Hand-over after the visit to a laboratory rental firm

The customer hires out equipment to biology labs for a few months at a time and wants a benchtop tube handling robot. It takes single sample tubes out of racks, reads the 2D code under each one, sets it in another rack and logs the move. The units travel by van, are set up by people who have never seen one, and run all day. They expect to take 150 a year.

What it must handle:
- Twenty racks at once, each 127.76 x 85.48 mm with 96 places at 9 mm pitch. Each rack has a bar code on its long side, which the robot must also read.
- Tubes 8.2 mm in diameter, 28 to 52.5 mm tall with cap, up to 10 g. A tube's foot stands 2 mm above the rack's underside, and its code lies within a 6 mm circle. Hirers mix tube heights on one deck.
- At least 500 tubes an hour, code reading included, even between the furthest places.
- A million tubes a year, for two years between overhauls.

Where it stands:
- A dry laboratory bench, in a space 850 mm wide, 650 mm deep and 450 mm high, including everything that moves.
- No more than 25 kg, as two people carry it.
- 230 V mains, 220 W at most. The lab's computer connects by a nine-pin serial lead.
- Some labs have their own stop box with a three-pole M8 plug. Opening its circuit must stop all drives.

Two things annoyed them with other machines. A power cut must not drop a tube. The rack deck must come off for cleaning between hires and go back without teaching the positions again.

The maker is a small sheet-metal and machining shop. It can't make moulds or dies for this number, and one fitter builds each unit at an ordinary bench.

**Design reasoning**

**What twenty racks and a 52.5 mm tube demand**

1. **Field.** I set the racks in five columns at 135 mm and four rows at 96.5 mm. The outer wells then span 639 x 352.5 mm. The code reader stands behind the racks, 377 mm from the last row.

2. **Lift.** The tallest tube must pass 5 mm over its neighbours, so the stroke is 52.5 + 5 = 57.5 mm. Short tubes need the fingers lower, so the axis gets 88 mm.

3. **Time.** 500 tubes an hour allow 7.2 s each. At 500 mm/s across, 400 mm/s front to back and 200 mm/s up, with 0.1 s a move for acceleration, the worst cycle is:
   - 1.4 s to the tube
   - 2 x 1.05 s to and from the reader
   - 2.2 s for six vertical strokes
   - 0.5 s for gripping and reading

   That makes 6.2 s.

**Covering the deck without leaving the bench space**

4. **A travelling gantry.** Three other layouts lose:
   - An arm that slides through a fixed rear bridge sticks out behind by its stroke. Even with the racks touching, that makes 342 + 319 = 661 mm, against 650, before any walls.
   - A moving deck under a fixed bridge needs the same 661 mm.
   - A cantilever over the deck fits. With the same section and load, 377 mm held at one end sags 2.5 times as much as 702 mm held at both (L³/3 against L³/48).

   The gantry's side plates run in slots beside the deck, so the machine stays 730 mm wide.

5. **Bridge.** The beam is a 58 x 46 x 6 aluminium angle. The head weighs about 14 N. The upright leg alone, taken as 5 mm thick at the rail's seat, sags about 0.02 mm under it. A 15 mm miniature rail in a milled seat guides the head. A 16 mm shaft lies 36 mm below it and steadies the head's lower part. Its bushing floats in two O-rings, so the two guides can't bind.

**Keeping a 700 mm gantry square**

6. **Two belts, one motor.** The rail blocks on each side are 66 mm apart and the rails 672 mm. If only one side were pulled, any play in the blocks would be ten times larger at the other end. One double-shaft stepper therefore turns two cross shafts, and a belt pulls each side plate. Slots shift each belt's clamp by ±1.2 mm, more than half a 2 mm tooth, to set the gantry square.

7. **Forces.** The pulleys have 20 teeth, so their pitch radius is 6.37 mm.

| Axis | Needed | Available |
|---|---|---|
| Front to back | 7.4 kg x 4 m/s² = 30 N, plus friction | 40 N running; 140 N peak is 0.89 N m of the motor's 1.1 |
| Across | 1.45 kg x 5 m/s² = 7 N, plus friction | 30 N running; 0.19 N m of 0.42 |
| Vertical | at the lowest point, 3.3 N net from the spring + 0.35 kg x 2 m/s² = 4 N, plus friction | 15 N running |

   Rubber buffers end the front-to-back travel. From 400 mm/s they take 0.59 J, which is 3 mm and 200 N each.

**Gripping between tubes at 9 mm pitch**

8. **Four wires.** Jaws with flat faces have only 0.8 mm between neighbouring tubes. The room is at the diagonals, so I use four 1.5 mm spring wires there. Open, they clear the gripped tube and its neighbours by 0.9 mm. The racks have up to 0.32 mm of play a side in their pockets, or 0.4 mm towards a wire with both directions together, which leaves about 0.5 mm for positioning.

9. **Closed by a spring, opened by a solenoid.** The reverse would drop the tube in a power cut. The spring gives 5.6 N on a tube: 0.53 N/mm x 10.5 mm. Each finger then presses with about 4.2 N. At 20 mm from its root that is 84 N mm, or 250 MPa, against a tensile strength of about 1800 for hard-drawn spring wire. Fully open, the spring needs 6.9 N, and the solenoid opens it with 12. It is on for about 1 s a tube, 16% of the longest cycle, and rated for 25%. In shorter cycles its share rises, so it holds with a third of its current. A thermal fuse on its case guards against a stuck output.

10. **A slide that doesn't fall.** The slide weighs 3.4 N. A long extension spring lifts 1.7 N of it at carrying height and more lower down. The rest is 1.7 x 10 / 2π = 2.7 N mm on the 10 mm lead screw, left to the motor's detent. A brake would add mass to the head.

**Reading from below**

11. The code faces down, so a camera in the base looks up through a black post in the deck. The post shades the code. A scanner in the head looks forward, 60 degrees below level, for the rack labels.

**A deck that finds its place again**

12. Deck, frame, rack rails and reader post form one unit. Its reamed holes drop over spigots on four posts with 0.04 mm of play, and four screws hold it. It leaves forwards, under the raised gripper.

**Cables that move a million times a year**

13. Flat cables run to the gantry in a self-supporting chain of 37 mm radius, which keeps them off the belt. The head's cable rolls in a trough inside the bridge. A thin flex cable rolls inside the column for the gripper.

**Held still on the road**

14. Left free, the 7.4 kg gantry can run onto a carrier's hand, and the head can run along the bridge. Three M4 screws lock them. One goes through a side plate into the head's column, with the head against its bumper. The other two go through the base's side walls into the side plates, with the gantry 150 mm forward of its place over the reader. A jolt of 3 g puts 110 N on each of these two. At 7 mm from the wall's nut that is 250 MPa, against 450 for a stainless screw. At set-up the screws move to three threads in the rear wall, and a tag on each, not in the model yet, is to say so. If they are forgotten, the motor stalls against them at 140 N, less than the jolt's 220.

**How the pieces are made at 150 a year**

- Base, covers, panels and brackets: 5052 sheet, laser-cut and mostly bent, with clinch nuts where screws meet thin sheet. The base's corners are welded.
- Rails, supports, side plates, carriage, column and gripper blocks: milled 6061, shaped so that most need two main setups and a drilling jig.
- Deck posts, cross shafts and reader post: turned.
- Head cover: printed in PA12. It has slopes and inner ribs, and there is no mould.
- Bought: motors, guides, belts, bearings, power supply, camera, scanner, sensors, cable chain and stop box.

**Order of assembly**

1. Fit the nuts and electrics into the base.
2. Build the gripper on its slide, and the vertical axis on its column. Tighten the motor's plate last, with the slide low, so that the nut lines up the screw.
3. Build the bridge, tension its belt in the open, and add the head and side plates.
4. Lower the gantry in. Run it to each end while the rail bearers are screwed down from below, which sets the rails parallel.
5. Add the front motor unit and belts, square the gantry, then lay the cable chain.
6. Fit the deck unit and the head cover, and plug in the stop box. For the road, unplug it and move the three transit screws from the rear wall into their locks.

In service, the bridge belt is tensioned with the bridge cover off, and the gripper after two screws.

**Check against the brief**

The model doesn't yet show the changes called for below: it still has the USB code camera and the present gripper, and it lacks the hood with its switch.

| Target | Verdict |
|---|---|
| Twenty racks, every well | Met: 3.5 mm of travel to spare across, 4.75 mm at the front |
| Tubes 28 to 52.5 mm, 10 g | Met: the slide works from -20 to +62 mm and reaches -23 to +65; at a friction of only 0.1, four fingers of 4.2 N hold 1.7 N, against 0.1 N of weight |
| Mixed heights | Partly missed: tubes in one rack, and in racks one behind the other, must differ by less than 8 mm, as the gripper and its cover overhang them; tubes just in front of the reader must be less than 20 mm taller than the one being read. Clearing every mix takes fingers at least 24.5 - 8 = 16.5 mm longer, which bend (36.5/20)³ = 6 times as far. Question to the buyer: can hirers keep to these limits, or is a new gripper worth developing? |
| 500 an hour | 6.2 s worked out against 7.2; to be tested |
| 2D code and rack bar code | To be tested, as is the log of each move, whose software isn't shown here |
| A million tubes a year, two years | To be tested, above all springs, fingers and flex cable, and the heat of motors and solenoid over a full day |
| 850 x 650 x 450 mm | Met without the hood: 730 wide, 588 deep over the full travel (594 with buffers pressed), 405 high with the slide up. That leaves the hood 56 mm of depth and 45 mm of height; its fit, open and shut, is to be checked |
| 25 kg | Estimated 22.5 kg: 22.2 kg with the transit screws, and 0.3 kg for the stop box and its lead. That leaves 2.5 kg for the hood. Missed with a plain hood: about 1.2 m² of 2 mm polycarbonate weigh 2.9 kg, before hinges and switch. Where to save at least 0.4 kg is to be worked out, and the whole is to be weighed |
| Travel by van, set-up by newcomers | To be tested, with gantry and head locked to the base by the three transit screws |
| 230 V, 220 W | Met: 24 V x 4 A = 96 W in use draws 12 V x 9 A = 108 W from the supply, or 154 W of mains even at 70% efficiency |
| Serial lead | Partly missed: the code camera needs a USB lead to the computer as well. One that decodes by itself and reports to the controller by serial line must replace it before release; its price and supply are to be worked out, as are its fit under the reader post and its power, which now comes through the USB lead |
| Stop box | Met for a box that breaks between poles 1 and 2 and resets between 2 and 3: the M8 loop drops the motor supply. The buyer has yet to say whether the labs' own boxes are wired so; if not, the socket's circuit must change. A bridging plug would leave labs without a box no stop button, so a stop box wired this way comes with each unit; it stands in the 120 mm left beside the machine |
| Power cut | The spring keeps the tube; the slide's hold by detent is to be tested |
| Deck returns to place | Met: 0.04 mm of play, out of the 0.5 mm left for positioning |
| 150 a year, no moulds or dies | No moulds or dies: met, as the shop's pieces are cut, bent, milled, turned or printed. 150 a year with one fitter a unit: not shown; the hours for machining and assembly are to be worked out |

Still open: there are no encoders, so lost steps show only at the next homing, and until then tubes can land in wrong wells. Either a safe interval between homings is worked out before release, or the axes get encoders. Not acceptable as it stands: the gantry is unguarded and can push with 140 N, and the stop box helps only once someone reaches it, so each site needs its own risk assessment. Before release, a clear hood whose switch opens the stop loop must cover the gantry, within the bench space and the 25 kg. The five narrow place labels at the front edge lie beyond the scanner and are for the operator.

design.py (build123d, millimetres) builds the pieces and their assembly, and ends with product, the parts list, where each made piece names the folder of its shop programs. Its other words: bodies: what moves as one, the first standing still; joins: how the copies of a body hold; joints: a tree, each at 0 in the pose drawn; stops: copies that meet at the end of a range; couples: gears, screws, belts and cables; springs: their two ends; cables: drawn only; order: each copy with the way it comes from, and how far; show: about six seconds of the product at work; yearly: how many are made in a year; spec: the ratings, loads, sizes and flows of such a product; drives: what moves each axis; tools: tool points with their payload; unit: two parts of one bought reducer or screw. Part 1 of 4:

FILE: design.py
"""Benchtop tube handling robot: a travelling gantry over a deck for twenty tube racks.

x runs along the bridge, y from the rear wall to the front, z up from the bench. A piece that comes once is often built about
the origin of its link (the base's rear edge, or the head's middle plane); a piece that repeats has an origin of its own.
"""

import math

from build123d import *


SIDES = (-1, 1)
UP, DOWN, RIGHT, LEFT, FORE, AFT = (0, 0, 1), (0, 0, -1), (1, 0, 0), (-1, 0, 0), (0, 1, 0), (0, -1, 0)
PITCH = {2: 0.4, 2.5: 0.45, 3: 0.5, 4: 0.7, 5: 0.8}  # ISO metric coarse
CLEAR = {2: 2.4, 2.5: 2.9, 3: 3.4, 4: 4.5, 5: 5.5}
CLINCH_HOLE, STANDOFF_HOLE = {2.5: 4.2, 3: 4.2, 4: 5.4}, 4.2
LEAD_IN, END_CHAMFER = 0.4, 0.5
TIGHT = 0.01  # interference of a bearing in its housing
RUNNING = 0.04  # play on the diameter of a running fit
SHEET, RELIEF = 1.5, 1.5  # covers: their thickness, which is also their inside bend radius; width of a bend relief
THIN, FOIL = 1, 0.5  # skins and flags; the cable cover
BUMPER_H, BUMPER_SINK, SMALL_HEAD = 3, 1.5, 5

# Base
WIDTH, DEPTH, FOOT_H, WALL, RIM, LIP, CORNER_GAP, WELD_GAP = 730, 520, 22, 2, 131, 7, 0.5, 0.1
FLOOR = FOOT_H + WALL
FEET, FOOT_WEB = [(s * 342, DEPTH / 2 + t * 231) for s in SIDES for t in SIDES], 10
SUPPLY_X, SUPPLY_Z, SUPPLY_W, SUPPLY_H, SUPPLY_L = 48, 26, 150, 86, 140  # ATX
SUPPLY_SCREWS = [(SUPPLY_X + x, 0, SUPPLY_Z + z) for x, z in ((6, 16), (6, 80), (144, 80), (120, 6))]  # ATX
SUPPLY_THREAD, SUPPLY_PITCH, SUPPLY_SCREW_L = 3.5, 25.4 / 32, 6.35  # ATX: No. 6-32 x 1/4
SUPPLY_WINDOW = [(58, 35), (132, 35), (138, 39), (184, 39), (188, 43), (188, 101), (183, 110), (66, 110), (58, 102)]
SWITCH_AT, SWITCH_W, SWITCH_H = (231, 0, 63), 22, 30
RATING_AT = (300, 0, 73)
BLANK_WINDOW, BLANK_SIZE, BLANK_PILOT = (-165, 78, 60, 46), (-172.5, 80, 142, 68), (-190.5, 0, 109.5)
BLANK_SCREWS = [(x, 0, z) for x in (-237, -110) for z in (60, 97)]
PORT_WINDOW, PORT_SIZE = (-58, 65.5, 57, 41), (-59.5, 66, 72, 64)
PORT_SCREWS = [(x, 0, z) for x in (-89, -30) for z in (40, 92)]
SERIAL_PORTS, SERIAL_PITCH = [(-47, 2 * WALL, z) for z in (54, 77)], 25  # DE-9
SERIAL_CUT_OUT, SERIAL_FLANK = (20.5, 11.4), 80  # DE-9, mounted from behind
JACK_SCREWS = [(x + s * SERIAL_PITCH / 2, WALL, z) for x, _, z in SERIAL_PORTS for s in SIDES]
USB_AT, USB_W, USB_H, STOP_AT = (-74, WALL, 55), 13, 12, (-75, WALL, 77)
STOP_PINS = [(-1.7, 0, 4), (1.7, 0, 4), (0, 1.7, 4)]  # M8 round connector
EARTH_AT = (170, 175, FOOT_H)
CONVERTER_AT, CONVERTER, CONVERTER_H, CONVERTER_EARS = (120, 385, FLOOR), 74, 32, (-44, 44)
CONVERTER_FOOT = [(CONVERTER_AT[0] + x, CONVERTER_AT[1]) for x in CONVERTER_EARS]
RIBBON_X, RIBBON_CLIP_Y, RIBBON_PITCH, CLIP_Z, CLAMP_EAR = -258, 292, 1.4, 1.7, 8.5
BOARD_T = 1.6
CONTROLLER_AT, CONTROLLER_L, CONTROLLER_W = (-70, 290, FOOT_H + 8), 160, 100
CONTROLLER_HOLES = [(x * (CONTROLLER_L / 2 - 5), y * (CONTROLLER_W / 2 - 5)) for x in (-1, 0, 1) for y in SIDES]
CONTROLLER_SOCKETS = {"power": (62, -43), "stop": (40, -43), "serial": (-20, -42), "y home": (-45, -42), "head": (-72, 13), "bridge": (-72, -13), "y motor": (48, 42)}

# Deck
DECK_T, DECK_HALF, EAR = 3, 347.5, 33
DECK = RIM + DECK_T
SEAM = 0.4
RACK_L, RACK_W, POCKET_R, WELL_PITCH = 128.4, 86, 2.2, 9  # pocket for an ANSI/SLAS 1 rack, 127.76 x 85.48
COLUMN_PITCH, ROW_PITCH, FIRST_ROW = 135, 96.5, 174.25
COLUMNS = [(i - 2) * COLUMN_PITCH for i in range(5)]
ROWS = [FIRST_ROW + i * ROW_PITCH for i in range(4)]
RAILS = [(i - 2.5) * COLUMN_PITCH for i in range(6)]
RAIL_Y, RAIL_L, RAIL_W, RAIL_H, LEDGE_H, RAIL_NOTCH = sum(ROWS) / 4, 5 * ROW_PITCH - RACK_W, 15, 11, 3, 22
RAIL_HOLES, RAIL_SINK, RAIL_LEAD, RAIL_LEAD_ANGLE = [i * ROW_PITCH for i in range(-2, 3)], 3.5, 2.6, 30
RAIL_PINS, DOWEL_D, PIN_DEPTH, PIN_SLOT = (-170, 170), 3, 5, (5, 3.05)  # a round hole at the rear and a slot at the front
RAIL_SCREWS, RAIL_DOWELS = ([(x, RAIL_Y + y) for x in RAILS for y in ys] for ys in (RAIL_HOLES, RAIL_PINS))
READER_Y, READER_PANEL = 118, (104, 88)
READER_HOLES = [(x * 46.5, y * 38.5) for x in SIDES for y in SIDES]
BALANCE_AT, BALANCE_PANEL = (-174, 110), (180, 192)
BALANCE_HOLES = [(x * 82, y * 73.5) for x in SIDES for y in SIDES]
PANEL_SCREWS = [(x, READER_Y + y) for x, y in READER_HOLES] + [(BALANCE_AT[0] + x, BALANCE_AT[1] + y) for x, y in BALANCE_HOLES]
DECK_SCREW_Y = 121
DECK_SCREWS = [(x + s * 38, DECK_SCREW_Y) for x in COLUMNS[3:] for s in SIDES]
READER_D, READER_H, READER_FLANGE, READER_FLANGE_H, READER_THREAD, READER_SPIGOT = 15, 36, 25, 4, 14, 12
READER_SEAT_D, READER_SEAT, READER_SIGHT, READER_SLOT_W, READER_SLOT = 9.2, 20, 7, 3, 4
READER_PITCH, READER_RELIEF, READER_CHAMFER = 1, 2, 0.8
TUBE_L, TUBE_FOOT, GRIP_DEPTH = 52.5, DECK + LEDGE_H + 2, 10  # the tallest tube, 1.4 ml with a screw cap, in its rack
FRAME_T, FRAME_HALF, FRAME_RIB = 5, 346, 21
POST_D, POST_H, POST_THREADS, POST_THREAD_L, SPIGOT_D, SPIGOT_H = 12, RIM - FRAME_T - FLOOR, (4, 3), 10, 8, 4
POSTS = [(x, RAIL_Y + s * ROW_PITCH) for x in (RAILS[1], RAILS[4]) for s in SIDES]
FRAME_THREADS = [spot for spot in RAIL_SCREWS if spot not in POSTS]
CAMERA, CAMERA_Z, CAMERA_SCREWS = 29, 56, (-10, 10)
CAMERA_FOOT = [(-CAMERA / 2 - 18, READER_Y + s * 10) for s in SIDES]

# Belts, all of 2 mm pitch on pulleys of 20 teeth
TEETH, TOOTH_PITCH, PULLEY_R, PULLEY_FLANGE, PULLEY_HUB, PULLEY_L, BELT_W, BELT_T = 20, 2, 6.1, 16, 7.5, 16, 6, 1
PULLEY_TRACK, HUB_SCREW = 11, 4  # from a hub's end to the belt's middle, and to the set screw
DEGREES_PER_MM = 360 / (TEETH * TOOTH_PITCH)
NEMA_17_DEPTH, NEMA_11_DEPTH = 4.5, 2.5  # of the threads in the motors' faces
IDLER_L, IDLER_SLOT, TAKE_UP, TOOTH_GAP, TOOTH_DEPTH = 10, 5.3, 4, 1.2, 0.8

# Y axis: the gantry on its two rails
Y_RANGE, REAR_Y, FRONT_Y = (-4, 382), 14, DEPTH - 14
BEARER_X, BEARER_T, BEARER_H, BEARER_FEET, BEARER_ENDS = 329, 8, 50, (-180, -60, 60, 180), (7, 43)
BEARER_SCREWS = [(s * (BEARER_X + BEARER_T / 2), DEPTH / 2 + y, FOOT_H) for s in SIDES for y in BEARER_FEET]
GUIDE_W, GUIDE_SEAT, BLOCK_W, BLOCK_H, BLOCK_HOLES = 15, 1, 32, 16, [(x * 10, z * 12.5) for x in SIDES for z in SIDES]  # MGN15C, on X and Y
Y_RAIL_X, Y_RAIL_Z, Y_RAIL_L, Y_RAIL_HOLES = BEARER_X + BEARER_T - GUIDE_SEAT, 49, 510, [i * 40 for i in range(-6, 7)]
Y_BLOCKS, Y_BLOCK_SINK = (37, 103), 2
Y_BLOCK_SCREWS = [(block + y, Y_RAIL_Z + z) for block in Y_BLOCKS for y, z in BLOCK_HOLES]
SUPPORT_T, SUPPORT_IN, SUPPORT_H, SUPPORT_PILLAR, SUPPORT_EAR, SUPPORT_EAR_H, SUPPORT_HOLE = 20, -37, 69, 16, 8, 64, -23
SUPPORT_SCREWS = [(s * (BEARER_X + SUPPORT_HOLE), y, FOOT_H) for s in SIDES for y in (REAR_Y, FRONT_Y)]
BUFFER_D, BUFFER_L, BUFFER_STUD, BUFFER_Z = 15, 15, 10, 85
CROSS_Y, CROSS_Z, CROSS_D, CROSS_FLAT, CROSS_FLAT_L = 484, 76, 8, 0.5, 8
BEARING_D, BEARING_W, BEARING_PLATE_H, BEARING_PLATE_HOLES = 16, 5, 32, (-10, 10)  # 688 bearings
EAR_X, SHIM_T = BEARER_X + SUPPORT_IN, 1
Y_BELT_X = EAR_X - SHIM_T - PULLEY_TRACK
Y_MOTOR_X, Y_MOTOR_SHAFT, NEMA_23, Y_MOTOR_FLANGE, MOTOR_BRACKET_T = 25, 6.35, 47.14, 5, 3
Y_MOTOR_FOOT = [(Y_MOTOR_X + 22, CROSS_Y + s * 18) for s in SIDES]
COUPLING_X, COUPLING_D, COUPLING_L, CROSS_X = 35, 19, 25, 49
COUPLING_HUBS = [(HUB_SCREW, Y_MOTOR_SHAFT), (COUPLING_L - HUB_SCREW, CROSS_D)]
CROSS_SEAT, CROSS_SEAT_D = BEARING_W + 1, CROSS_D + 0.005  # k5
CROSS_L = EAR_X + CROSS_SEAT - CROSS_X
CROSS_FLATS = [x - HUB_SCREW - CROSS_X for x in (COUPLING_X + COUPLING_L, EAR_X - SHIM_T)]
ARM_Y, ARM_Z, ARM_L, ARM_W, ARM_T, CAP_T = 71, CROSS_Z + PULLEY_R + BELT_T, 100, 24, 10, 5
ROOT_L, ROOT_W, ROOT_T = 38, 56, 16
ARM_HOLES, CAP_HOLES, ARM_SINK, PHASING = (-18, 18), [(x * 6.5, y * 6) for x in SIDES for y in SIDES], 3.5, 2.4
ARM_CLAMP_X, ARM_LANE = -296, ARM_Y + 6
Y_FLAG_X, FLAG_W, FLAG_LEG, FLAG_HOLE = 297.5, 7, 11, 7
SENSOR_HOLES, SENSOR_BASE, SENSOR_H, Y_SENSOR_Y = (-9, 9), 3, 12, ARM_Y - 3

# The cable chain from the floor to the belt arm
CHAIN_PITCH, CHAIN_LINKS, CHAIN_W, CHAIN_H, CHAIN_INSIDE, CHAIN_BAR = 13, 25, 16, 12, 10, 4
CHAIN_FOOT_L, CHAIN_FOOT_T, CHAIN_CHEEK, CHAIN_FORK, CHAIN_HOLES, CHAIN_TIE = 27, 2.5, 1.5, 9.5, (8, 22), 14  # an end bracket, from its pivot
CHAIN_SPACER = 5
CHAIN_FIXED, CHAIN_TOWED = Vector(RIBBON_X, 256, FLOOR), Vector(RIBBON_X, ARM_Y - sum(CHAIN_HOLES) / 2, ARM_Z + ARM_T + CHAIN_SPACER)  # the brackets' seats
CHAIN_R = (CHAIN_TOWED.Z - CHAIN_FIXED.Z) / 2
RIBBON_LOOP_Y = (CHAIN_FIXED.Y + CHAIN_TOWED.Y + math.pi * CHAIN_R - CHAIN_LINKS * CHAIN_PITCH) / 2
CHAIN_NUTS = [(RIBBON_X, CHAIN_FIXED.Y + y, FOOT_H) for y in CHAIN_HOLES]

# Gantry
SHAFT_D, PLATE_X, PLATE_T, TOP = 16, 351, 6, 400
PLATE_REAR, PLATE_WIDE, PLATE_NARROW, PLATE_KNEE, PLATE_NECK = 1, 97, 70, 266, 312
PLATE_ABOVE = [(PLATE_WIDE, PLATE_KNEE), (PLATE_NARROW, PLATE_NECK), (PLATE_NARROW, TOP), (PLATE_REAR, TOP), (PLATE_REAR, RIM + 4)]
PLATE_BELOW = [(13, RIM + 1), (13, 29), (120, 29), (120, 92), (PLATE_WIDE, 112)]
LIP_RELIEF, LIP_RELIEF_Z = 1, (RIM - 9, RIM + 3)  # the base's lip passes here
SKIN_SCREWS = [(6.5, 139), (91, 139), (6.5, 253), (91, 253), (6.5, 393), (64, 393)]
GANTRY_LOCK, HEAD_LOCK = (28, 80), (68, 212)  # for the road, screws enter the side plates here from the base's walls, and pass through one here into the column
TRANSIT_SPOTS = [((x, 0, 112), FORE) for x in (212, 230, 248)] + [((s * WIDTH / 2, GANTRY_LOCK[0] + 150, GANTRY_LOCK[1]), (-s, 0, 0)) for s in SIDES]  # in use, the screws are parked in the first three
CHANNEL_DEPTH, CHANNEL_X, CHANNEL = 2.2, -PLATE_X - 1.1, [(ARM_LANE, 100), (ARM_LANE, 118), (17, 188), (17, 286)]
CABLE_COVER = [(63, 106), (91, 106), (91, 123), (25.5, 199.5), (25.5, 283), (31, 286.5), (31, 292), (20, 292), (20, 282), (3, 282), (3, 183), (63, 113)]
CABLE_COVER_SCREWS = [(87.5, 111), (66.5, 110), (33, 185), (6.5, 186), (27.5, 288.5)]  # none lies in the head's way
BRIDGE_REAR, BRIDGE_FRONT, BRIDGE_LOW, BRIDGE_TOP, BRIDGE_LIP = 1.5, 55, 285, 398, 384
BACK_Y, LEDGE_Y, BACK_TAB, BACK_TAB_Y = BRIDGE_REAR + SHEET, 15, (291, 375), 18
LIP_SCREWS = [(i * 110, BRIDGE_REAR, 390.5) for i in range(-3, 4)]
FASCIA_SCREWS = [(i * 162, BRIDGE_FRONT, 303) for i in range(-2, 3)]
BACK_SCREWS = [(12, 296), (12, 338)]
LANE_Y, TROUGH_X, TROUGH_Z, TROUGH_W, TROUGH_WALLS = 12, (-316, 344), 298.5, 15, (319, 305)
TONGUE_W, TIE_WAIST, TIE_W, TROUGH_TIES, TROUGH_CLIPS = 11, 9.4, 2.5, (-326, -320), (-160, -8)
X_SHAFT_Y, X_SHAFT_Z, X_SHAFT_SEAT, X_SHAFT_SINK, X_SHAFT_PLAY = 34, 278, 1.5, 2, 1
BEAM_W, BEAM_H, BEAM_T, BEAM_TOP, BEAM_FRONT = 46, 58, 6, 355, BRIDGE_FRONT - SHEET
WEB_Y, FLANGE_Z = BEAM_FRONT - BEAM_T, BEAM_TOP - BEAM_T
BEAM_SCREWS = [(20, BEAM_TOP - 3), (38, BEAM_TOP - 3), (BEAM_FRONT - 3, 305), (BEAM_FRONT - 3, 337)]
BEAM_DOWELS = [(BEAM_FRONT - 3, 327), (BEAM_FRONT - 3, BEAM_TOP - 3)]
X_RAIL_Y, X_RAIL_Z, X_RAIL_L, X_RAIL_HOLES = WEB_Y + GUIDE_SEAT, 314, 698, [-340 + i * 40 for i in range(18)]  # MGN15
X_RAIL_SEAT, Y_RAIL_SEAT = ((z - GUIDE_W / 2, z + GUIDE_W / 2 + 1.5) for z in (X_RAIL_Z, Y_RAIL_Z - FLOOR))
X_BLOCK_Y = X_RAIL_Y - BLOCK_H
X_MOTOR_X, X_IDLER_X, X_BELT_Y, X_BELT_Z, NEMA_17, X_PILOT = -329.5, 344.5, 29, 337.5, 31, 22.2
TUG_ENDS, TUG_W, TUG_T, TUG_HOLES, TUG_TRAVEL, AXLE_D = (-31, 5), 20, 6, (-23.5, -11.5), 3, 8
JACK_X, JACK_L, JACK_W, JACK_H, JACK_HOLES = 303, 10, 22, 8, (-6.5, 6.5)  # the tension block
X_SENSOR = (13.5, 314)

# Head
HEAD_X, X_RANGE, HEAD_HALF = 320, (-643, 3), 25
HEAD_REAR, HEAD_LOW, HEAD_TOP, BEVEL_Y, BEVEL_Z = -48.5, 196, 281, -7, 218
COLUMN_REAR, COLUMN_FRONT, COLUMN_TOP, TOP_SCREWS = 57.5, 80, 396 - SHEET, [(s * 9.5, 64) for s in SIDES]
CARRIAGE_SCREWS, COLUMN_SIDE_SCREWS, SPACERS = [(22.5, 259), (45.5, 259)], [(71, 228), (71, 294)], [(1, 276), (1, 208)]
HEAD_TAB_W, HEAD_TAB_END, HEAD_TAB_X, TOP_TAB_Y = 24, 14, 18.5, -26
BEVEL = Plane((0, (HEAD_REAR + BEVEL_Y) / 2, (BEVEL_Z + HEAD_LOW) / 2), x_dir=RIGHT, z_dir=(0, BEVEL_Z - HEAD_LOW, BEVEL_Y - HEAD_REAR))
LID = Plane((0, TOP_TAB_Y, HEAD_TOP), x_dir=RIGHT, z_dir=DOWN)
SCANNER_Z, SCANNER_HOLES = 251, [(x * 18, z * 13) for x in SIDES for z in SIDES]
SCAN_AT, SCAN_ANGLE, SCAN_AIM, SCAN_WINDOW = (38, 205), 60, 5, (43, 38, 20)  # the beam's angle below level, and its adjustment either way
SCANNER_W, SCANNER_H, SCANNER_L, SCANNER_THREADS = 30, 20, 32, (-8, -24)
SCANNER = Plane((0, *SCAN_AT), x_dir=RIGHT, z_dir=Vector(FORE).rotate(Axis.X, -SCAN_ANGLE))
CHEEK_ROOT, CHEEK = (SCANNER_Z - 6.5, SCANNER_Z + 6.5), [(31, 203), (43, 210), (28, 236), (4, 236)]
BOSS_REAR, BOSS_FRONT, BOSS_LOW, BOSS_TOP, UPRIGHT_Y, UPRIGHT_TOP = 17, 51, 253, 295, X_BELT_Y - PULLEY_R, 330
BUSHING_D, BUSHING_L, BUSHING_GROOVES, GROOVE_D, GROOVE_W = 28, 37, (6, 31), 27, 1.6  # LM16UU
O_RING, BUSHING_BORE, BLOCK_SINK = 1.5, 29.65, 4.6
CLAMP_X, CLAMP_W, CLAMP_H, CLAMP_T, CLAMP_HOLES = 7, 8.5, 19, 3, (-6, 6)
DROP_X, DROP_W, DROP_LOW, FLAG_ROOT, FLAG_TIE = -19, 11, 266, (-13, -6), -2.5  # the flat cable's way down the carriage
X_FLAG_SCREWS = [(x, 320.5) for x in (DROP_X + CLAMP_EAR, -2.5)]
COLUMN_SCREWS = [(s * 21.3, z) for s in SIDES for z in (258, 276)]
COLUMN_DOWELS, COLUMN_SINK = [(s * 21.3, 267) for s in SIDES], 3.2
POCKET_HALF, POCKET_FLOOR, POCKET_TOP, BAY_FLOOR, BAY_TOP, STEP_FLOOR, STEP_Z = 18, 75, 390, 78.8, 253, 71, 381.5
HEAD_BOARD_AT, HEAD_BOARD_L, HEAD_BOARD_W, HEAD_BOARD_HOLES = (0, 20, BOSS_LOW - 4), 46, 44, [(-17, -8), (17, -8)]
FLEX_X, FLEX_Y, FLEX_Z, FLEX_W, FLEX_CLAMP_T = 13, 71, 252.2, 6.5, 2.2  # the gripper's flex cable
HEAD_SOCKETS = {"trunk": (0, 16), "z home": (-12, 3), "scanner": (12, 3), "z motor": (-11, -17), "gripper": (FLEX_X, -17.5)}

# Z axis
Z_RANGE, Z_LEAD, Z_SCREW_D, Z_SCREW_Y, Z_SCREW_TOP, NEMA_11 = (-23, 65), 10, 5, 64.3, 359, 23
Z_PLATE_Z, Z_PLATE_T, Z_PLATE_SCREWS = 243, 6, (62, 70)
Z_RAIL_X, Z_RAIL_Z, Z_RAIL_L, Z_RAIL_HOLES = -1.5, 287, 152, [i * 20 - 70 for i in range(8)]  # MGN9
Z_RAIL_SCREWS, Z_STOPS, Z_STOP_D, Z_STOP_STEM = Z_RAIL_HOLES[2:-1], Z_RAIL_HOLES[::7], 12, 6.3
Z_BLOCK_Z, Z_BLOCK_W, Z_BLOCK_SINK, Z_BLOCK_HOLES = 266, 20, 1.5, [(x * 7.5, z * 8) for x in SIDES for z in SIDES]  # MGN9H
CARRIER_Z, CARRIER_H, CARRIER_ARM_X, CARRIER_ARM_W, NUT_D, NUT_HOLES = 279, 14, FLEX_X, 6, 8, (-7.5, 7.5)
CARRIER_TOP = CARRIER_Z + CARRIER_H
CARRIER_SCREWS = [(CARRIER_ARM_X, CARRIER_Z + CARRIER_H / 2 + s * 3.5) for s in SIDES]
Z_SENSOR, Z_FLAG_Y, Z_FLAG_H = (5.5, 385.5), 62, 29
SPRING_X, SPRING_Y, SPRING_POSTS, SPRING_POST_D = -15.7, COLUMN_FRONT + 5, (201.5, 362), 5.4
SPRING_ENDS = (SPRING_POSTS[0] + SPRING_POST_D / 2, SPRING_POSTS[1] - SPRING_POST_D / 2)
Z_SPRING = dict(wire=0.6, outer=7, active_coils=86, free_length=64, fitted_length=SPRING_ENDS[1] - SPRING_ENDS[0])  # at carrying height it lifts half of the slide's weight; the motor's detent holds the rest
FLEX_LEGS, FLEX_LOOP_Z, FLEX_NOTCH = (0.15 - POCKET_HALF, POCKET_HALF - 1.4), 329.5, 6.4
KEEPER_T, KEEPER_Z, KEEPER_SCREWS, LEAD_Y, LEAD_GROOVE = 5, (257, 314, 377), [(64.5, 306), (64.5, 366)], 60.2, 3
LEAD_X = LEAD_GROOVE / 2 - POCKET_HALF

# Slide and gripper
COVER_HALF, COVER_REAR, COVER_FRONT, COVER_LOW, COVER_TOP, COVER_RIDGE, COVER_KNEE, COVER_WALL = 22, 81, 152, 195, 338, 116, 304, 2
SLIDE_REAR, SLIDE_FRONT, SLIDE_HALF, SLIDE_LOW = COLUMN_FRONT + 10, COLUMN_FRONT + 15, 19.7, 197
COVER_SCREWS = [(s * 16, (SLIDE_REAR + SLIDE_FRONT) / 2) for s in SIDES]
COVER_RIB, COVER_RIB_Z, COVER_PLAY = 1.2, (220, 300), 0.3
GRIP_Y, GRIP_OPEN, FINGER_D, FINGER_L, FINGER_TIP, FINGER_X, FINGER_CHAMFER = READER_Y, 4, 1.5, 28, 177, 3.6, 0.5
FIXED_ROW, JAW_ROW, GRIP_HELD = GRIP_Y - 3.25, GRIP_Y + 1.75, 1.5  # a tube of 8.2 stands on GRIP_Y, and holds the jaw so far open; the fingers close to 7.3 and open to 10
PARTING = (FIXED_ROW + JAW_ROW) / 2
NOSE_HALF, NOSE_TOP, JAW_T, SET_Z = 14, 208, 8, 200
GRIP_RAIL_X, GRIP_RAIL_Y, GRIP_RAIL_L, GRIP_RAIL_HOLES = -10, 109.5, 28, (-10, 5)  # MGN7
GRIP_BLOCK_Y, GRIP_BLOCK_W, GRIP_BLOCK_H, GRIP_BLOCK_HOLES = 107.75, 17, 8, [(x * 6, y * 4) for x in SIDES for y in SIDES]  # MGN7C
SHELF_Z, SHELF_T, SHELF_REAR = NOSE_TOP + GRIP_BLOCK_H, 4, 101
GUIDE_AT, GUIDE_D, GUIDE_L, LUG_W = (10, 212.5), 4, 25, 8
ANCHOR_SCREWS = [(s * 5.5, 202.5) for s in SIDES]
SOLENOID_Z, SOLENOID_D, SOLENOID_L, SOLENOID_HOLES, PLUNGER_THREAD = 238, 30, 20, (-10, 10), 13
FUSE_D, FUSE_L, TAPE_W, TAPE_T = 3, 10, 6, 0.4
FUSE_AT = (SOLENOID_D + FUSE_D) / 2
GRIP_BOARD_Z, GRIP_BOARD_L, GRIP_BOARD_W, GRIP_BOARD_HOLES = 315, 39, 30, [(15, -10), (-15, 10)]
GRIP_SOCKETS = {"flex": (-FLEX_X, -10.5), "sensor": (-3, 9), "solenoid": (10, 9)}
GRIP_SPRING = dict(wire=0.6, outer=6, active_coils=13.5, free_length=26, fitted_length=GUIDE_L - JAW_T)  # 5.6 N on a tube of 8.2

CUT, HANGING, STANDING = Mode.SUBTRACT, (Align.CENTER, Align.CENTER, Align.MAX), (Align.CENTER, Align.CENTER, Align.MIN)


# Features that the pieces share


def into(spot, way):
    """The place of a hole or screw that enters at spot and runs that way."""
    return Location(Plane(spot, z_dir=-Vector(way)))


def slab(xs, ys, zs, mode=Mode.ADD):
    """A box between two faces on each axis."""
    with Locations((min(xs), min(ys), min(zs))):
        Box(*(abs(b - a) for a, b in (xs, ys, zs)), align=Align.MIN, mode=mode)


def rod(spots, way, d, length, mode=Mode.ADD):
    with Locations(*[into(spot, way) for spot in spots]):
        Cylinder(d / 2, length, align=HANGING, mode=mode)


def drilled(spots, way, d, depth, mouth=0):
    """Holes, with a 90 degree countersink out to the diameter mouth."""
    rod(spots, way, d, depth, CUT)
    if mouth:
        with Locations(*[into(spot, way) for spot in spots]):
            Cone(d / 2, mouth / 2, (mouth - d) / 2, align=HANGING, mode=CUT)


def seat(spots, way, d, depth):
    """Bores that fit, with a lead-in."""
    drilled(spots, way, d, depth, d + 2 * LEAD_IN)


def tapped(spots, way, d, depth):
    """Blind threads; the core hole runs three pitches deeper."""
    drilled(spots, way, d - PITCH[d], depth + 3 * PITCH[d])
    drilled(spots, way, d, depth)


def countersunk(spots, way, d, depth):
    """Holes for ISO 10642 heads."""
    drilled(spots, way, CLEAR[d], depth, round(2.24 * d + 0.05, 1))


def counterbored(spots, way, d, depth, sink):
    drilled(spots, way, CLEAR[d], depth)
    drilled(spots, way, 2 * d, sink)


def across(y):
    """A sketch plane with x and z as its axes; its extrusions run to the rear."""
    return Plane.XZ.offset(-y)


def folded(outside, t):
    """The section of a sheet bent to the left at each of its outside corners, with an inside radius of one thickness."""
    points = [Vector(c) for c in outside]
    normals = [Vector(0, 0, 1).cross(b - a).normalized() for a, b in zip(points, points[1:])]
    inside = [p + (m + n) * (t / (1 + m.dot(n))) for p, m, n in zip(points, normals[:1] + normals, normals + normals[-1:])]
    with BuildSketch() as section:
        Polygon(*points, *inside[::-1], align=None)
        for side, radius in ((inside, t), (points, 2 * t)):
            fillet(corners(section, *[(p.X, p.Y) for p in side[1:-1]]), radius)
    return section.sketch


def corners(sketch, *points):
    """The sketch's vertices at these points."""
    return [v for v in sketch.vertices() if any(math.dist((v.X, v.Y), p) < 0.01 for p in points)]


def square(pitch):
    return [(u * pitch / 2, v * pitch / 2) for u in SIDES for v in SIDES]


def placed(origin, z_dir, x_dir=None):
    return Location(Plane(origin, x_dir=x_dir, z_dir=z_dir))


def turned(side, origin):
    """A piece drawn for the +x side, turned round for the other."""
    return Location(origin, (0, 0, 0 if side > 0 else 180))


# Base and deck


def make_base_shell():
    """A tray whose four corners are welded and dressed."""
    half, zone = WIDTH / 2, 2 * WALL + 1  # a bend and its relief
    with BuildPart() as shell:
        extrude(Plane.YZ * folded([(0, RIM), (0, FOOT_H), (DEPTH, FOOT_H), (DEPTH, RIM)], WALL), half - zone, dir=RIGHT, both=True)
        trough = [(-half, FOOT_H + zone), (-half, FOOT_H), (half, FOOT_H), (half, FOOT_H + zone)]
        extrude(across(zone) * folded(trough, WALL), DEPTH - 2 * zone, dir=FORE)
        for ys in ((0, WALL), (DEPTH - WALL, DEPTH)):  # the end walls close the corners
            slab((-half, half), ys, (FOOT_H + zone, RIM))
        for side in ([(-half + LIP, RIM), (-half, RIM), (-half, FOOT_H + zone)], [(half, FOOT_H + zone), (half, RIM), (half - LIP, RIM)]):
            extrude(across(WALL + WELD_GAP) * folded(side, WALL), DEPTH - 2 * (WALL + WELD_GAP), dir=FORE)
        with BuildSketch(across(WALL)) as windows:
            Polygon(*SUPPLY_WINDOW, align=None)
            fillet(windows.vertices(), 2)
            for x, z, w, h in (BLANK_WINDOW, PORT_WINDOW):
                with Locations((x, z)):
                    RectangleRounded(w, h, 1.5)
            with Locations(SWITCH_AT[::2]):
                Rectangle(SWITCH_W, SWITCH_H)
        extrude(amount=WALL, mode=CUT)
        drilled(SUPPLY_SCREWS, FORE, 4, WALL)
        drilled([*BLANK_SCREWS, *PORT_SCREWS, BLANK_PILOT], FORE, CLEAR[3], WALL)
        drilled(SUPPORT_SCREWS, UP, CLEAR[5], WALL)
        drilled([(x, y, FOOT_H) for x, y in POSTS] + BEARER_SCREWS, UP, CLEAR[4], WALL)
        drilled([(x, y, FOOT_H) for x, y in CAMERA_FOOT + Y_MOTOR_FOOT + CONVERTER_FOOT + FEET], UP, CLINCH_HOLE[4], WALL)
        drilled([(CONTROLLER_AT[0] + x, CONTROLLER_AT[1] + y, FOOT_H) for x, y in CONTROLLER_HOLES], UP, STANDOFF_HOLE, WALL)
        drilled([EARTH_AT], UP, 4, WALL)
        for spot, way in TRANSIT_SPOTS:
            drilled([spot], way, CLINCH_HOLE[4], WALL)
        drilled([(-Y_FLAG_X + x, Y_SENSOR_Y, FOOT_H) for x in SENSOR_HOLES], UP, CLINCH_HOLE[2.5], WALL)
        drilled([(RIBBON_X - CLAMP_EAR, RIBBON_CLIP_Y, FOOT_H), *CHAIN_NUTS], UP, CLINCH_HOLE[3], WALL)
        with BuildSketch(Plane.XY.offset(FOOT_H)):  # air inlet for the supply's fan
            with Locations((SUPPLY_X + SUPPLY_W / 2, 270)), GridLocations(9, 60, 12, 2):
                SlotOverall(50, 4, rotation=90)
        extrude(amount=WALL, mode=CUT)
    return shell.part


def make_blank_plate():
    with BuildPart() as plate:
        with BuildSketch(across(2 * WALL)), Locations(BLANK_SIZE[:2]):
            RectangleRounded(*BLANK_SIZE[2:], 3)
        extrude(amount=WALL)
        drilled(BLANK_SCREWS, FORE, CLINCH_HOLE[3], 2 * WALL)
        drilled([BLANK_PILOT], FORE, CLEAR[3], 2 * WALL)
    return plate.part


def make_connector_plate():
    with BuildPart() as plate:
        with BuildSketch(across(2 * WALL)):
            with Locations(PORT_SIZE[:2]):
                RectangleRounded(*PORT_SIZE[2:], 3)
            with Locations(USB_AT[::2]):
                Rectangle(USB_W, USB_H, mode=CUT)
        extrude(amount=WALL)
        with BuildSketch(across(2 * WALL)) as cut_outs:  # DE-9
            with Locations(*[port[::2] for port in SERIAL_PORTS]):
                Trapezoid(*SERIAL_CUT_OUT, SERIAL_FLANK, rotation=180)
            fillet(cut_outs.vertices(), 2)
        extrude(amount=WALL, mode=CUT)
        drilled(PORT_SCREWS, FORE, CLINCH_HOLE[3], 2 * WALL)
        drilled(JACK_SCREWS, FORE, 3.2, WALL)
        drilled([STOP_AT], FORE, 8.2, WALL)
    return plate.part


def make_deck():
    with BuildPart() as deck:
        with BuildSketch() as outline:
            Rectangle(2 * DECK_HALF, DEPTH, align=(Align.CENTER, Align.MIN))
            with Locations((0, DEPTH)):
                Rectangle(WIDTH, EAR, align=(Align.CENTER, Align.MAX))
            fillet(outline.vertices(), 1.5)
            for centre, (w, h) in (((0, READER_Y), READER_PANEL), (BALANCE_AT, BALANCE_PANEL)):
                with Locations(centre):
                    RectangleRounded(w + 2 * SEAM, h + 2 * SEAM, 2 + SEAM, mode=CUT)
        extrude(amount=DECK_T)
        drilled([(x, y, 0) for x, y in RAIL_SCREWS], UP, CLEAR[3], DECK_T)
        countersunk([(x, y, DECK_T) for x, y in DECK_SCREWS], DOWN, 3, DECK_T)
        drilled([(x, y, 0) for x, y in RAIL_DOWELS if math.dist((x, y), BALANCE_AT) > COLUMN_PITCH / 2], UP, DOWEL_D + 1.2, DECK_T)
    return deck.part


def make_reader_panel():
    with BuildPart() as panel:
        with BuildSketch():
            RectangleRounded(*READER_PANEL, 2)
            Circle(READER_THREAD / 2 + 0.1, mode=CUT)
        extrude(amount=DECK_T)
        countersunk([(x, y, DECK_T) for x, y in READER_HOLES], DOWN, 3, DECK_T)
    return panel.part


def make_balance_panel():
    with BuildPart() as panel:
        with BuildSketch():
            RectangleRounded(*BALANCE_PANEL, 2)
        extrude(amount=DECK_T)
        countersunk([(x, y, DECK_T) for x, y in BALANCE_HOLES], DOWN, 3, DECK_T)
        drilled([(RAILS[1] - BALANCE_AT[0], RAIL_Y + RAIL_HOLES[0] - BALANCE_AT[1], 0)], UP, CLEAR[3], DECK_T)
        drilled([(RAILS[1] - BALANCE_AT[0], RAIL_Y + RAIL_PINS[0] - BALANCE_AT[1], 0)], UP, DOWEL_D + 1.2, DECK_T)
    return panel.part


def make_deck_frame():
    """A rib under each rail, and a rim under each panel; its reamed holes locate the rails' dowels and the posts' spigots"""
    bay = COLUMN_PITCH - FRAME_RIB
    windows = [(x, y, bay, h) for x in COLUMNS for y, h in ((270.5, 77), (415.5, 173))] + [(x, DECK_SCREW_Y + s * 51.5, bay, 91) for x in COLUMNS[3:] for s in SIDES]
    windows += [(0, READER_Y, 80, 76), (-301, 118, 52, 188), (-174, 69, 148, 90), (-230.5, 110, 35, 172), (-146, 110, 92, 172)]
    with BuildPart() as frame:
        with BuildSketch() as outline:
            with Locations((0, DEPTH / 2)):
                Rectangle(2 * FRAME_HALF, DEPTH - 2 * WALL - 2)
            for x, y, w, h in windows:
                with Locations((x, y)):
                    Rectangle(w, h, mode=CUT)
            fillet(outline.vertices(), 5)
        extrude(amount=FRAME_T)
        drilled([(x, y, 0) for x, y in FRAME_THREADS + PANEL_SCREWS + DECK_SCREWS], UP, 3, FRAME_T)
        seat([(x, y, 0) for x, y in RAIL_DOWELS], UP, DOWEL_D, FRAME_T)
        seat([(x, y, 0) for x, y in POSTS], UP, SPIGOT_D, FRAME_T)
    return frame.part


def make_deck_post():
    """Its lower screw is tightened once the spigot stands in the frame; the deck then always goes back to the same place."""
    with BuildPart() as post:
        Cylinder(POST_D / 2, POST_H, align=STANDING)
        rod([(0, 0, POST_H)], UP, SPIGOT_D - RUNNING, SPIGOT_H)
        ends = post.edges().filter_by(GeomType.CIRCLE).sort_by(Axis.Z)
        chamfer([ends.first, ends.last], END_CHAMFER)
        tapped([(0, 0, 0)], UP, POST_THREADS[0], POST_THREAD_L)
        tapped([(0, 0, POST_H + SPIGOT_H)], DOWN, POST_THREADS[1], POST_THREAD_L)
    return post.part


def rack_pockets(z):
    with BuildSketch(Plane.XY.offset(z)) as pockets, GridLocations(COLUMN_PITCH, ROW_PITCH, 2, len(ROWS)):
        RectangleRounded(RACK_L, RACK_W, POCKET_R)  # ANSI/SLAS 1
    return pockets.sketch


def make_rack_rail():
    """The racks lie on its ledges, between its stops; a chamfer round each pocket leads them in."""
    rib = COLUMN_PITCH - RACK_L
    with BuildPart() as rail:
        with BuildSketch():
            RectangleRounded(RAIL_W, RAIL_L, 1)
        extrude(amount=RAIL_H)
        extrude(rack_pockets(LEDGE_H), RAIL_H, mode=CUT)
        extrude(rack_pockets(RAIL_H - RAIL_LEAD), RAIL_LEAD, taper=-RAIL_LEAD_ANGLE, mode=CUT)
        with BuildSketch(), GridLocations(rib + 2 + RAIL_W, ROW_PITCH, 2, len(ROWS)):
            RectangleRounded(RAIL_W, RAIL_NOTCH, 3.2)
        extrude(amount=RAIL_H, mode=CUT)
        counterbored([(0, y, RAIL_H) for y in RAIL_HOLES], DOWN, 3, RAIL_H, RAIL_SINK)
        seat([(0, RAIL_PINS[0], 0)], UP, DOWEL_D + RUNNING / 2, PIN_DEPTH)
        with BuildSketch(), Locations((0, RAIL_PINS[1])):  # the second pin only keeps the rail from turning
            SlotOverall(*PIN_SLOT, rotation=90)
        extrude(amount=PIN_DEPTH, mode=CUT)
    return rail.part


def make_reader_post():
    """Shades the tube's code for the camera below; the slots clear the fingers."""
    r, flange, thread, sight, cup = READER_D / 2, READER_FLANGE / 2, READER_THREAD / 2, READER_SIGHT / 2, READER_SEAT_D / 2
    neck = thread - READER_CHAMFER
    with BuildPart() as post:
        with BuildSketch(Plane.XZ) as half:
            Polygon((sight, -READER_SPIGOT), (thread, -READER_SPIGOT), (thread, -READER_RELIEF), (neck, -READER_RELIEF), (neck, 0), (flange, 0),
                    (flange, READER_FLANGE_H), (r, READER_FLANGE_H), (r, READER_H), (cup, READER_H), (cup, READER_H - READER_SEAT), (sight, READER_H - READER_SEAT), align=None)
            chamfer(corners(half, (thread, -READER_SPIGOT), (flange, READER_FLANGE_H), (cup, READER_H)), READER_CHAMFER)
        revolve(axis=Axis.Z)
        with BuildSketch(Plane.XY.offset(READER_H)):
            for angle in (45, 135):
                Rectangle(READER_FLANGE, READER_SLOT_W, rotation=angle)
        extrude(amount=-READER_SLOT, mode=CUT)
    return post.part


def make_camera_bracket():
    """Its slots set the focus"""
    x = -CAMERA / 2
    with BuildPart() as bracket:
        extrude(across(READER_Y) * folded([(x - 26, FLOOR), (x, FLOOR), (x, CAMERA_Z + 16)], WALL), 18, dir=FORE, both=True)
        with BuildSketch(Plane.YZ.offset(x)), Locations(*[(READER_Y + y, CAMERA_Z) for y in CAMERA_SCREWS]):
            SlotCenterToCenter(14, CLEAR[3], rotation=90)
        extrude(amount=-WALL, mode=CUT)
        drilled([(x, y, FLOOR) for x, y in CAMERA_FOOT], UP, CLEAR[4], WALL)
    return bracket.part


def bare_board(length, width, radius, holes):
    with BuildPart() as board:
        with BuildSketch():
            RectangleRounded(length, width, radius)
            with Locations(*holes):
                Circle(1.6, mode=CUT)
        extrude(amount=BOARD_T)
    return board.part


def make_controller():
    return bare_board(CONTROLLER_L, CONTROLLER_W, 3, CONTROLLER_HOLES)


# Y axis


def make_y_bearer():
    """Carries a Y rail in a milled seat, against the lower edge, and a support at each end. Its inner face is x = 0; it serves on both sides."""
    span = FRONT_Y - REAR_Y
    with BuildPart() as bearer:
        slab((0, BEARER_T), (-(span + SUPPORT_T) / 2, (span + SUPPORT_T) / 2), (0, BEARER_H))
        slab((BEARER_T - GUIDE_SEAT, BEARER_T), (-span, span), Y_RAIL_SEAT, CUT)
        drilled([(0, y, Y_RAIL_Z - FLOOR) for y in Y_RAIL_HOLES], RIGHT, 3, BEARER_T)
        countersunk([(BEARER_T, s * span / 2, z) for s in SIDES for z in BEARER_ENDS], LEFT, 5, BEARER_T)
        tapped([(BEARER_T / 2, y, 0) for y in BEARER_FEET], UP, 4, 10)
    return bearer.part


def support(ear, hollows=()):
    """Braces one end of a bearer, which lies at x = 0, and holds a buffer; alike on both faces, so that it serves on both sides. ear: its outline, from the top inward."""
    with BuildPart() as block:
        with BuildSketch(across(0)) as side:
            Polygon((ear[-1][0], 0), (0, 0), (0, SUPPORT_H), *ear, align=None)
            if hollows:
                fillet(corners(side, *hollows), 5.5)
        extrude(amount=SUPPORT_T / 2, both=True)
        drilled([(-SUPPORT_PILLAR / 2, -SUPPORT_T / 2, BUFFER_Z - FLOOR)], FORE, 4, SUPPORT_T)
        tapped([(0, 0, z) for z in BEARER_ENDS], LEFT, 5, 10)
        tapped([(SUPPORT_HOLE, 0, 0)], UP, 5, 12)
    return block.part


def make_front_support():
    face = SUPPORT_IN + SUPPORT_EAR
    with BuildPart() as block:
        add(support([(face, SUPPORT_H)]))
        tapped([(face, 0, CROSS_Z - FLOOR + z) for z in BEARING_PLATE_HOLES], RIGHT, 5, 10)
    return block.part


def make_rear_support():
    face = SUPPORT_IN + SUPPORT_EAR
    ear = [(-SUPPORT_PILLAR, SUPPORT_H), (-SUPPORT_PILLAR, 36), (face, 36), (face, SUPPORT_EAR_H), (SUPPORT_IN, SUPPORT_EAR_H)]
    with BuildPart() as block:
        add(support(ear, ear[1:3]))
        with BuildSketch(Plane.YZ.offset(SUPPORT_IN)), Locations((0, CROSS_Z - FLOOR)):
            SlotCenterToCenter(TAKE_UP, IDLER_SLOT)  # a set screw pushes the idler along it, and so tensions the belt
        extrude(amount=SUPPORT_EAR, mode=CUT)
        drilled([(SUPPORT_IN + SUPPORT_EAR / 2, -SUPPORT_T / 2, CROSS_Z - FLOOR)], FORE, 3, SUPPORT_T)
    return block.part


def make_bearing_plate():
    """Reaches back from a front support, and bears a cross shaft beside its pulley."""
    reach = FRONT_Y - CROSS_Y
    with BuildPart() as plate:
        with BuildSketch(), Locations((reach + SUPPORT_T / 2, 0)):
            RectangleRounded(reach + SUPPORT_T / 2 + BEARING_D / 2 + 4, BEARING_PLATE_H, 3, align=(Align.MAX, Align.CENTER))
        extrude(amount=SUPPORT_EAR)
        seat([(0, 0, 0)], UP, BEARING_D - TIGHT, BEARING_W)
        drilled([(0, 0, 0)], UP, 13.5, SUPPORT_EAR)
        drilled([(reach, y, 0) for y in BEARING_PLATE_HOLES], UP, CLEAR[5], SUPPORT_EAR)
    return plate.part


def make_cross_shaft():
    """From a coupling on one end of the motor out to a pulley."""
    with BuildPart() as shaft:
        rod([(0, 0, 0)], RIGHT, CROSS_D, CROSS_L)
        rod([(CROSS_L, 0, 0)], LEFT, CROSS_SEAT_D, CROSS_SEAT)  # 688 bearing
        ends = shaft.edges().filter_by(GeomType.CIRCLE).sort_by(Axis.X)
        chamfer([ends.first, ends.last], END_CHAMFER)
        with Locations(*[(x, 0, CROSS_D / 2 - CROSS_FLAT) for x in CROSS_FLATS]):
            Box(CROSS_FLAT_L, CROSS_D, CROSS_D, align=STANDING, mode=CUT)
    return shaft.part

def make_motor_bracket():
    """Its slots bring the motor into line with the cross shafts."""
    t = MOTOR_BRACKET_T
    with BuildPart() as bracket:
        extrude(across(CROSS_Y) * folded([(Y_MOTOR_X, CROSS_Z + 31), (Y_MOTOR_X, FLOOR), (Y_MOTOR_X + 31, FLOOR)], t), 31, dir=FORE, both=True)
        drilled([(Y_MOTOR_X, CROSS_Y, CROSS_Z)], RIGHT, 38.8, t)  # NEMA 23, with play to set its height
        drilled([(Y_MOTOR_X, CROSS_Y + y, CROSS_Z + z) for y, z in square(NEMA_23)], RIGHT, 4.8, t)
        with BuildSketch(Plane.XY.offset(FLOOR)), Locations(*Y_MOTOR_FOOT):
            SlotCenterToCenter(2, CLEAR[4], rotation=90)
        extrude(amount=t, mode=CUT)
    return bracket.part


def make_belt_arm():
    """Reaches from a side plate (x = 0) in to its belt; its root meets the buffers. Its slots shift the belt cap by more than a tooth, so that the gantry is set square."""
    with BuildPart() as arm:
        with BuildSketch(Plane.XY.offset(ARM_T)) as plan:
            for length, width in ((ARM_L, ARM_W), (ROOT_L, ROOT_W)):
                Rectangle(length, width, align=(Align.MAX, Align.CENTER))
            fillet(corners(plan, *[(-ARM_L, s * ARM_W / 2) for s in SIDES]), 3)
            fillet(corners(plan, *[(-ROOT_L, s * ARM_W / 2) for s in SIDES]), 5.5)
        extrude(amount=-ROOT_T)
        slab((-ARM_L, -ROOT_L), (-ROOT_W, ROOT_W), (-ROOT_T, 0), CUT)
        tapped([(0, y, ARM_T - ROOT_T / 2) for y in ARM_HOLES], LEFT, 4, 12)
        for width, depth in ((CLEAR[3], ARM_T), (6, ARM_SINK)):
            with BuildSketch(Plane.XY.offset(ARM_T)), Locations(*[(Y_BELT_X - PLATE_X + x, y) for x, y in CAP_HOLES]):
                SlotCenterToCenter(PHASING, width, rotation=90)
            extrude(amount=-depth, mode=CUT)
        drilled([(Y_FLAG_X + FLAG_HOLE - PLATE_X, 0, ARM_T), (-ARM_CLAMP_X - PLATE_X, ARM_Y - ARM_LANE + CLAMP_EAR, ARM_T)], DOWN, 3, ARM_T)
        drilled([(-RIBBON_X - PLATE_X, ARM_Y - CHAIN_TOWED.Y - y, ARM_T) for y in CHAIN_HOLES], DOWN, 3, ARM_T)
    return arm.part


def make_belt_cap():
    """Its grooves take the teeth of both ends of the belt."""
    with BuildPart() as cap:
        with BuildSketch():
            RectangleRounded(21, ARM_W, 2)
        extrude(amount=-CAP_T)
        with BuildSketch(), GridLocations(1, TOOTH_PITCH, 1, 11):
            SlotOverall(BELT_W + 1.4, TOOTH_GAP)
        extrude(amount=-TOOTH_DEPTH, mode=CUT)
        drilled([(x, y, 0) for x, y in CAP_HOLES], DOWN, 3, CAP_T)
    return cap.part


def flag(height):
    """A vane for a home sensor: it stands on x = 0, and its foot runs to -x."""
    with BuildPart() as vane:
        extrude(across(0) * folded([(-FLAG_LEG, 0), (THIN / 2, 0), (THIN / 2, height)], THIN), FLAG_W / 2, dir=FORE, both=True)
        drilled([(-FLAG_HOLE, 0, 0)], UP, CLEAR[3], THIN)
    return vane.part


def make_y_flag():
    return flag(54)


def make_z_flag():
    return flag(Z_FLAG_H)


# Gantry


def side_plate(side):
    """Its inner face is x = 0."""
    out, inward, face = (side, 0, 0), (-side, 0, 0), side * PLATE_T
    with BuildPart() as plate:
        with BuildSketch(Plane.YZ) as outline:
            Polygon(*PLATE_ABOVE, *PLATE_BELOW, align=None)
            fillet(corners(outline, PLATE_ABOVE[1], PLATE_BELOW[0], *PLATE_BELOW[3:]), 5.5)
            fillet(corners(outline, *PLATE_ABOVE[2:4], *PLATE_BELOW[1:3]), 1.5)
        extrude(amount=face)
        slab((0, side * GUIDE_SEAT), (0, DEPTH), (0, Y_RAIL_Z + BLOCK_W / 2), CUT)  # the edge of this seat rests on the Y blocks
        slab((face - side * LIP_RELIEF, face), (0, DEPTH), LIP_RELIEF_Z, CUT)
        drilled([(0, X_SHAFT_Y, CARRIAGE_SCREWS[0][1])], out, 14, BUMPER_SINK)
        drilled([(0, X_SHAFT_Y, X_SHAFT_Z)], out, SHAFT_D + X_SHAFT_PLAY, X_SHAFT_SEAT)  # the shaft is set parallel to the rail, and then screwed fast
        drilled([(0, X_SHAFT_Y, X_SHAFT_Z)], out, 5 + X_SHAFT_PLAY, PLATE_T)
        drilled([(face, X_SHAFT_Y, X_SHAFT_Z)], inward, 10, X_SHAFT_SINK)
        seat([(0, y, z) for y, z in BEAM_DOWELS], out, DOWEL_D, PLATE_T)
        counterbored([(face, y, z) for y, z in Y_BLOCK_SCREWS], inward, 3, PLATE_T, Y_BLOCK_SINK)
        countersunk([(face, ARM_Y + y, ARM_Z + ARM_T - ROOT_T / 2) for y in ARM_HOLES], inward, 4, PLATE_T)
        countersunk([(face, y, z) for y, z in BEAM_SCREWS + BACK_SCREWS], inward, 3, PLATE_T)
        drilled([(0, y, z) for y, z in SKIN_SCREWS], out, 3, PLATE_T)
        drilled([(face, *GANTRY_LOCK)], inward, CLEAR[5], PLATE_T)  # an M4 screw finds it in spite of the bent wall's tolerance
        drilled([(face, *HEAD_LOCK)], inward, CLEAR[4], PLATE_T)
    return plate.part


def make_plain_side_plate():
    with BuildPart() as plate:
        add(side_plate(1))
        with BuildSketch(Plane.YZ), Locations((X_BELT_Y, X_BELT_Z)):  # room for the X idler
            RectangleRounded(PULLEY_FLANGE + 2, IDLER_L + 5, 3.2)
        extrude(amount=4, mode=CUT)
    return plate.part


def make_cable_side_plate():
    with BuildPart() as plate:
        add(side_plate(-1))
        for way, width in ((CHANNEL, 13), ([(20, 280), (20, 322), (29, 340), (29, 364)], 7)):  # the cables climb in this channel
            with BuildSketch(Plane.YZ):
                with BuildLine():
                    FilletPolyline(*way, radius=12)
                    offset(amount=width / 2, side=Side.BOTH)
                make_face()
            extrude(amount=-CHANNEL_DEPTH, mode=CUT)
        drilled([(0, y, z) for y, z in CABLE_COVER_SCREWS] + [(0, X_SENSOR[0], X_SENSOR[1] + z) for z in SENSOR_HOLES], LEFT, 2.5, PLATE_T)
    return plate.part


def make_side_skin():
    """It ends above the base's rim."""
    with BuildPart() as skin:
        with BuildSketch(Plane.YZ) as outline:
            Polygon(*PLATE_ABOVE, PLATE_BELOW[0], (PLATE_WIDE, PLATE_BELOW[0][1]), align=None)
            fillet(corners(outline, PLATE_ABOVE[1]), 5.5)
            fillet(corners(outline, *PLATE_ABOVE[2:4]), 1.5)
            with Locations(HEAD_LOCK):
                Circle(CLEAR[4] / 2, mode=CUT)
            with Locations(*SKIN_SCREWS):
                Circle(CLEAR[3] / 2, mode=CUT)
        extrude(amount=THIN / 2, both=True)
    return skin.part


def make_cable_cover():
    with BuildPart() as cover:
        with BuildSketch(Plane.YZ) as outline:
            Polygon(*CABLE_COVER, align=None)
            fillet(outline.vertices(), 1.5)
            with Locations(*CABLE_COVER_SCREWS):
                Circle(CLEAR[2.5] / 2, mode=CUT)
        extrude(amount=FOIL)
    return cover.part


def make_bridge_beam():
    """An angle: the rail lies in a milled seat in its web, against the lower edge; motor and idler stand on its flange"""
    with BuildPart() as beam:
        slab((-PLATE_X, PLATE_X), (WEB_Y, BEAM_FRONT), (BEAM_TOP - BEAM_H, BEAM_TOP))
        slab((-PLATE_X, PLATE_X), (BEAM_FRONT - BEAM_W, BEAM_FRONT), (FLANGE_Z, BEAM_TOP))
        slab((-PLATE_X, PLATE_X), (WEB_Y, X_RAIL_Y), X_RAIL_SEAT, CUT)
        with BuildSketch(Plane.XY.offset(FLANGE_Z)), Locations((PLATE_X, X_BELT_Y)):  # a fork guides the idler's spacer
            SlotCenterToCenter(2 * (PLATE_X - X_IDLER_X) + TUG_TRAVEL, AXLE_D + 0.2)
        extrude(amount=BEAM_T, mode=CUT)
        drilled([(X_IDLER_X + x, X_BELT_Y, BEAM_TOP) for x in TUG_HOLES], DOWN, 4, BEAM_T)
        drilled([(JACK_X, X_BELT_Y + y, BEAM_TOP) for y in JACK_HOLES], DOWN, 3, BEAM_T)
        drilled([(X_MOTOR_X, X_BELT_Y, BEAM_TOP)], DOWN, X_PILOT, BEAM_T)  # NEMA 17
        drilled([(X_MOTOR_X + x, X_BELT_Y + y, BEAM_TOP) for x, y in square(NEMA_17)], DOWN, CLEAR[3], BEAM_T)
        drilled([(x, WEB_Y, X_RAIL_Z) for x in X_RAIL_HOLES], FORE, 3, BEAM_T)
        drilled([(x, WEB_Y, z) for x, _, z in FASCIA_SCREWS], FORE, 2.5, BEAM_T)
        for s in SIDES:
            tapped([(s * PLATE_X, y, z) for y, z in BEAM_SCREWS], (-s, 0, 0), 3, 7.5)
            seat([(s * PLATE_X, y, z) for y, z in BEAM_DOWELS], (-s, 0, 0), DOWEL_D, 6)
    return beam.part


def make_idler_tug():
    """The X idler's axle is screwed fast into it. It slides on the beam until the belt is taut, and two screws then lock it"""
    with BuildPart() as tug:
        with BuildSketch():
            with Locations((sum(TUG_ENDS) / 2, 0)):
                RectangleRounded(TUG_ENDS[1] - TUG_ENDS[0], TUG_W, 1)
            with Locations(*[(x, 0) for x in TUG_HOLES]):
                SlotCenterToCenter(TUG_TRAVEL, CLEAR[4], mode=CUT)
        extrude(amount=TUG_T)
        drilled([(0, 0, 0)], UP, 5, TUG_T)
    return tug.part


def make_tension_block():
    """Its screw pushes the idler's tug"""
    with BuildPart() as block:
        with BuildSketch():
            RectangleRounded(JACK_L, JACK_W, 1)
        extrude(amount=JACK_H)
        drilled([(0, y, 0) for y in JACK_HOLES], UP, CLEAR[3], JACK_H)
        drilled([(-JACK_L / 2, 0, JACK_H / 2)], RIGHT, 3, JACK_L)
    return block.part


def make_back_panel():
    end, zone = PLATE_X - CORNER_GAP, 2 * SHEET
    with BuildPart() as panel:
        extrude(Plane.YZ * folded([(BACK_Y, BRIDGE_TOP - zone), (BACK_Y, BRIDGE_LOW), (LEDGE_Y, BRIDGE_LOW)], SHEET), end, dir=RIGHT, both=True)
        for s in SIDES:  # bend reliefs
            slab((s * (PLATE_X - zone - 1), s * PLATE_X), (BACK_Y, BACK_Y + SHEET), (BACK_TAB[0] - RELIEF, BACK_TAB[1] + RELIEF), CUT)
            slab((s * (PLATE_X - zone - 1), s * PLATE_X), (BACK_Y + zone + 1, LEDGE_Y), (BRIDGE_LOW, BRIDGE_LOW + SHEET), CUT)
        tabs = [(-PLATE_X, BACK_TAB_Y), (-PLATE_X, BACK_Y), (PLATE_X, BACK_Y), (PLATE_X, BACK_TAB_Y)]
        extrude(Plane.XY.offset(BACK_TAB[0]) * folded(tabs, SHEET), BACK_TAB[1] - BACK_TAB[0], dir=UP)
        slab((-PLATE_X, PLATE_X), (BEAM_FRONT - BEAM_W - 0.5, BACK_TAB_Y), (FLANGE_Z - 3, BRIDGE_TOP), CUT)  # clears beam and motor
        drilled(LIP_SCREWS, FORE, CLINCH_HOLE[3], zone)
        for s in SIDES:
            drilled([(s * PLATE_X, y, z) for y, z in BACK_SCREWS], (-s, 0, 0), CLINCH_HOLE[3], SHEET)
        slab((-PLATE_X, SHEET - PLATE_X), (X_SENSOR[0] - 3.5, BACK_TAB_Y), (X_SENSOR[1] - 12.5, X_SENSOR[1] + 12.5), CUT)  # passes the home sensor
    return panel.part


def tie_notches(xs, top):
    """Waists in a tongue of thin sheet, for cable ties."""
    for x in xs:
        for s in SIDES:
            slab((x - TIE_W / 2 - 0.25, x + TIE_W / 2 + 0.25), (LANE_Y + s * TIE_WAIST / 2, LANE_Y + s * TONGUE_W / 2), (top - THIN, top), CUT)
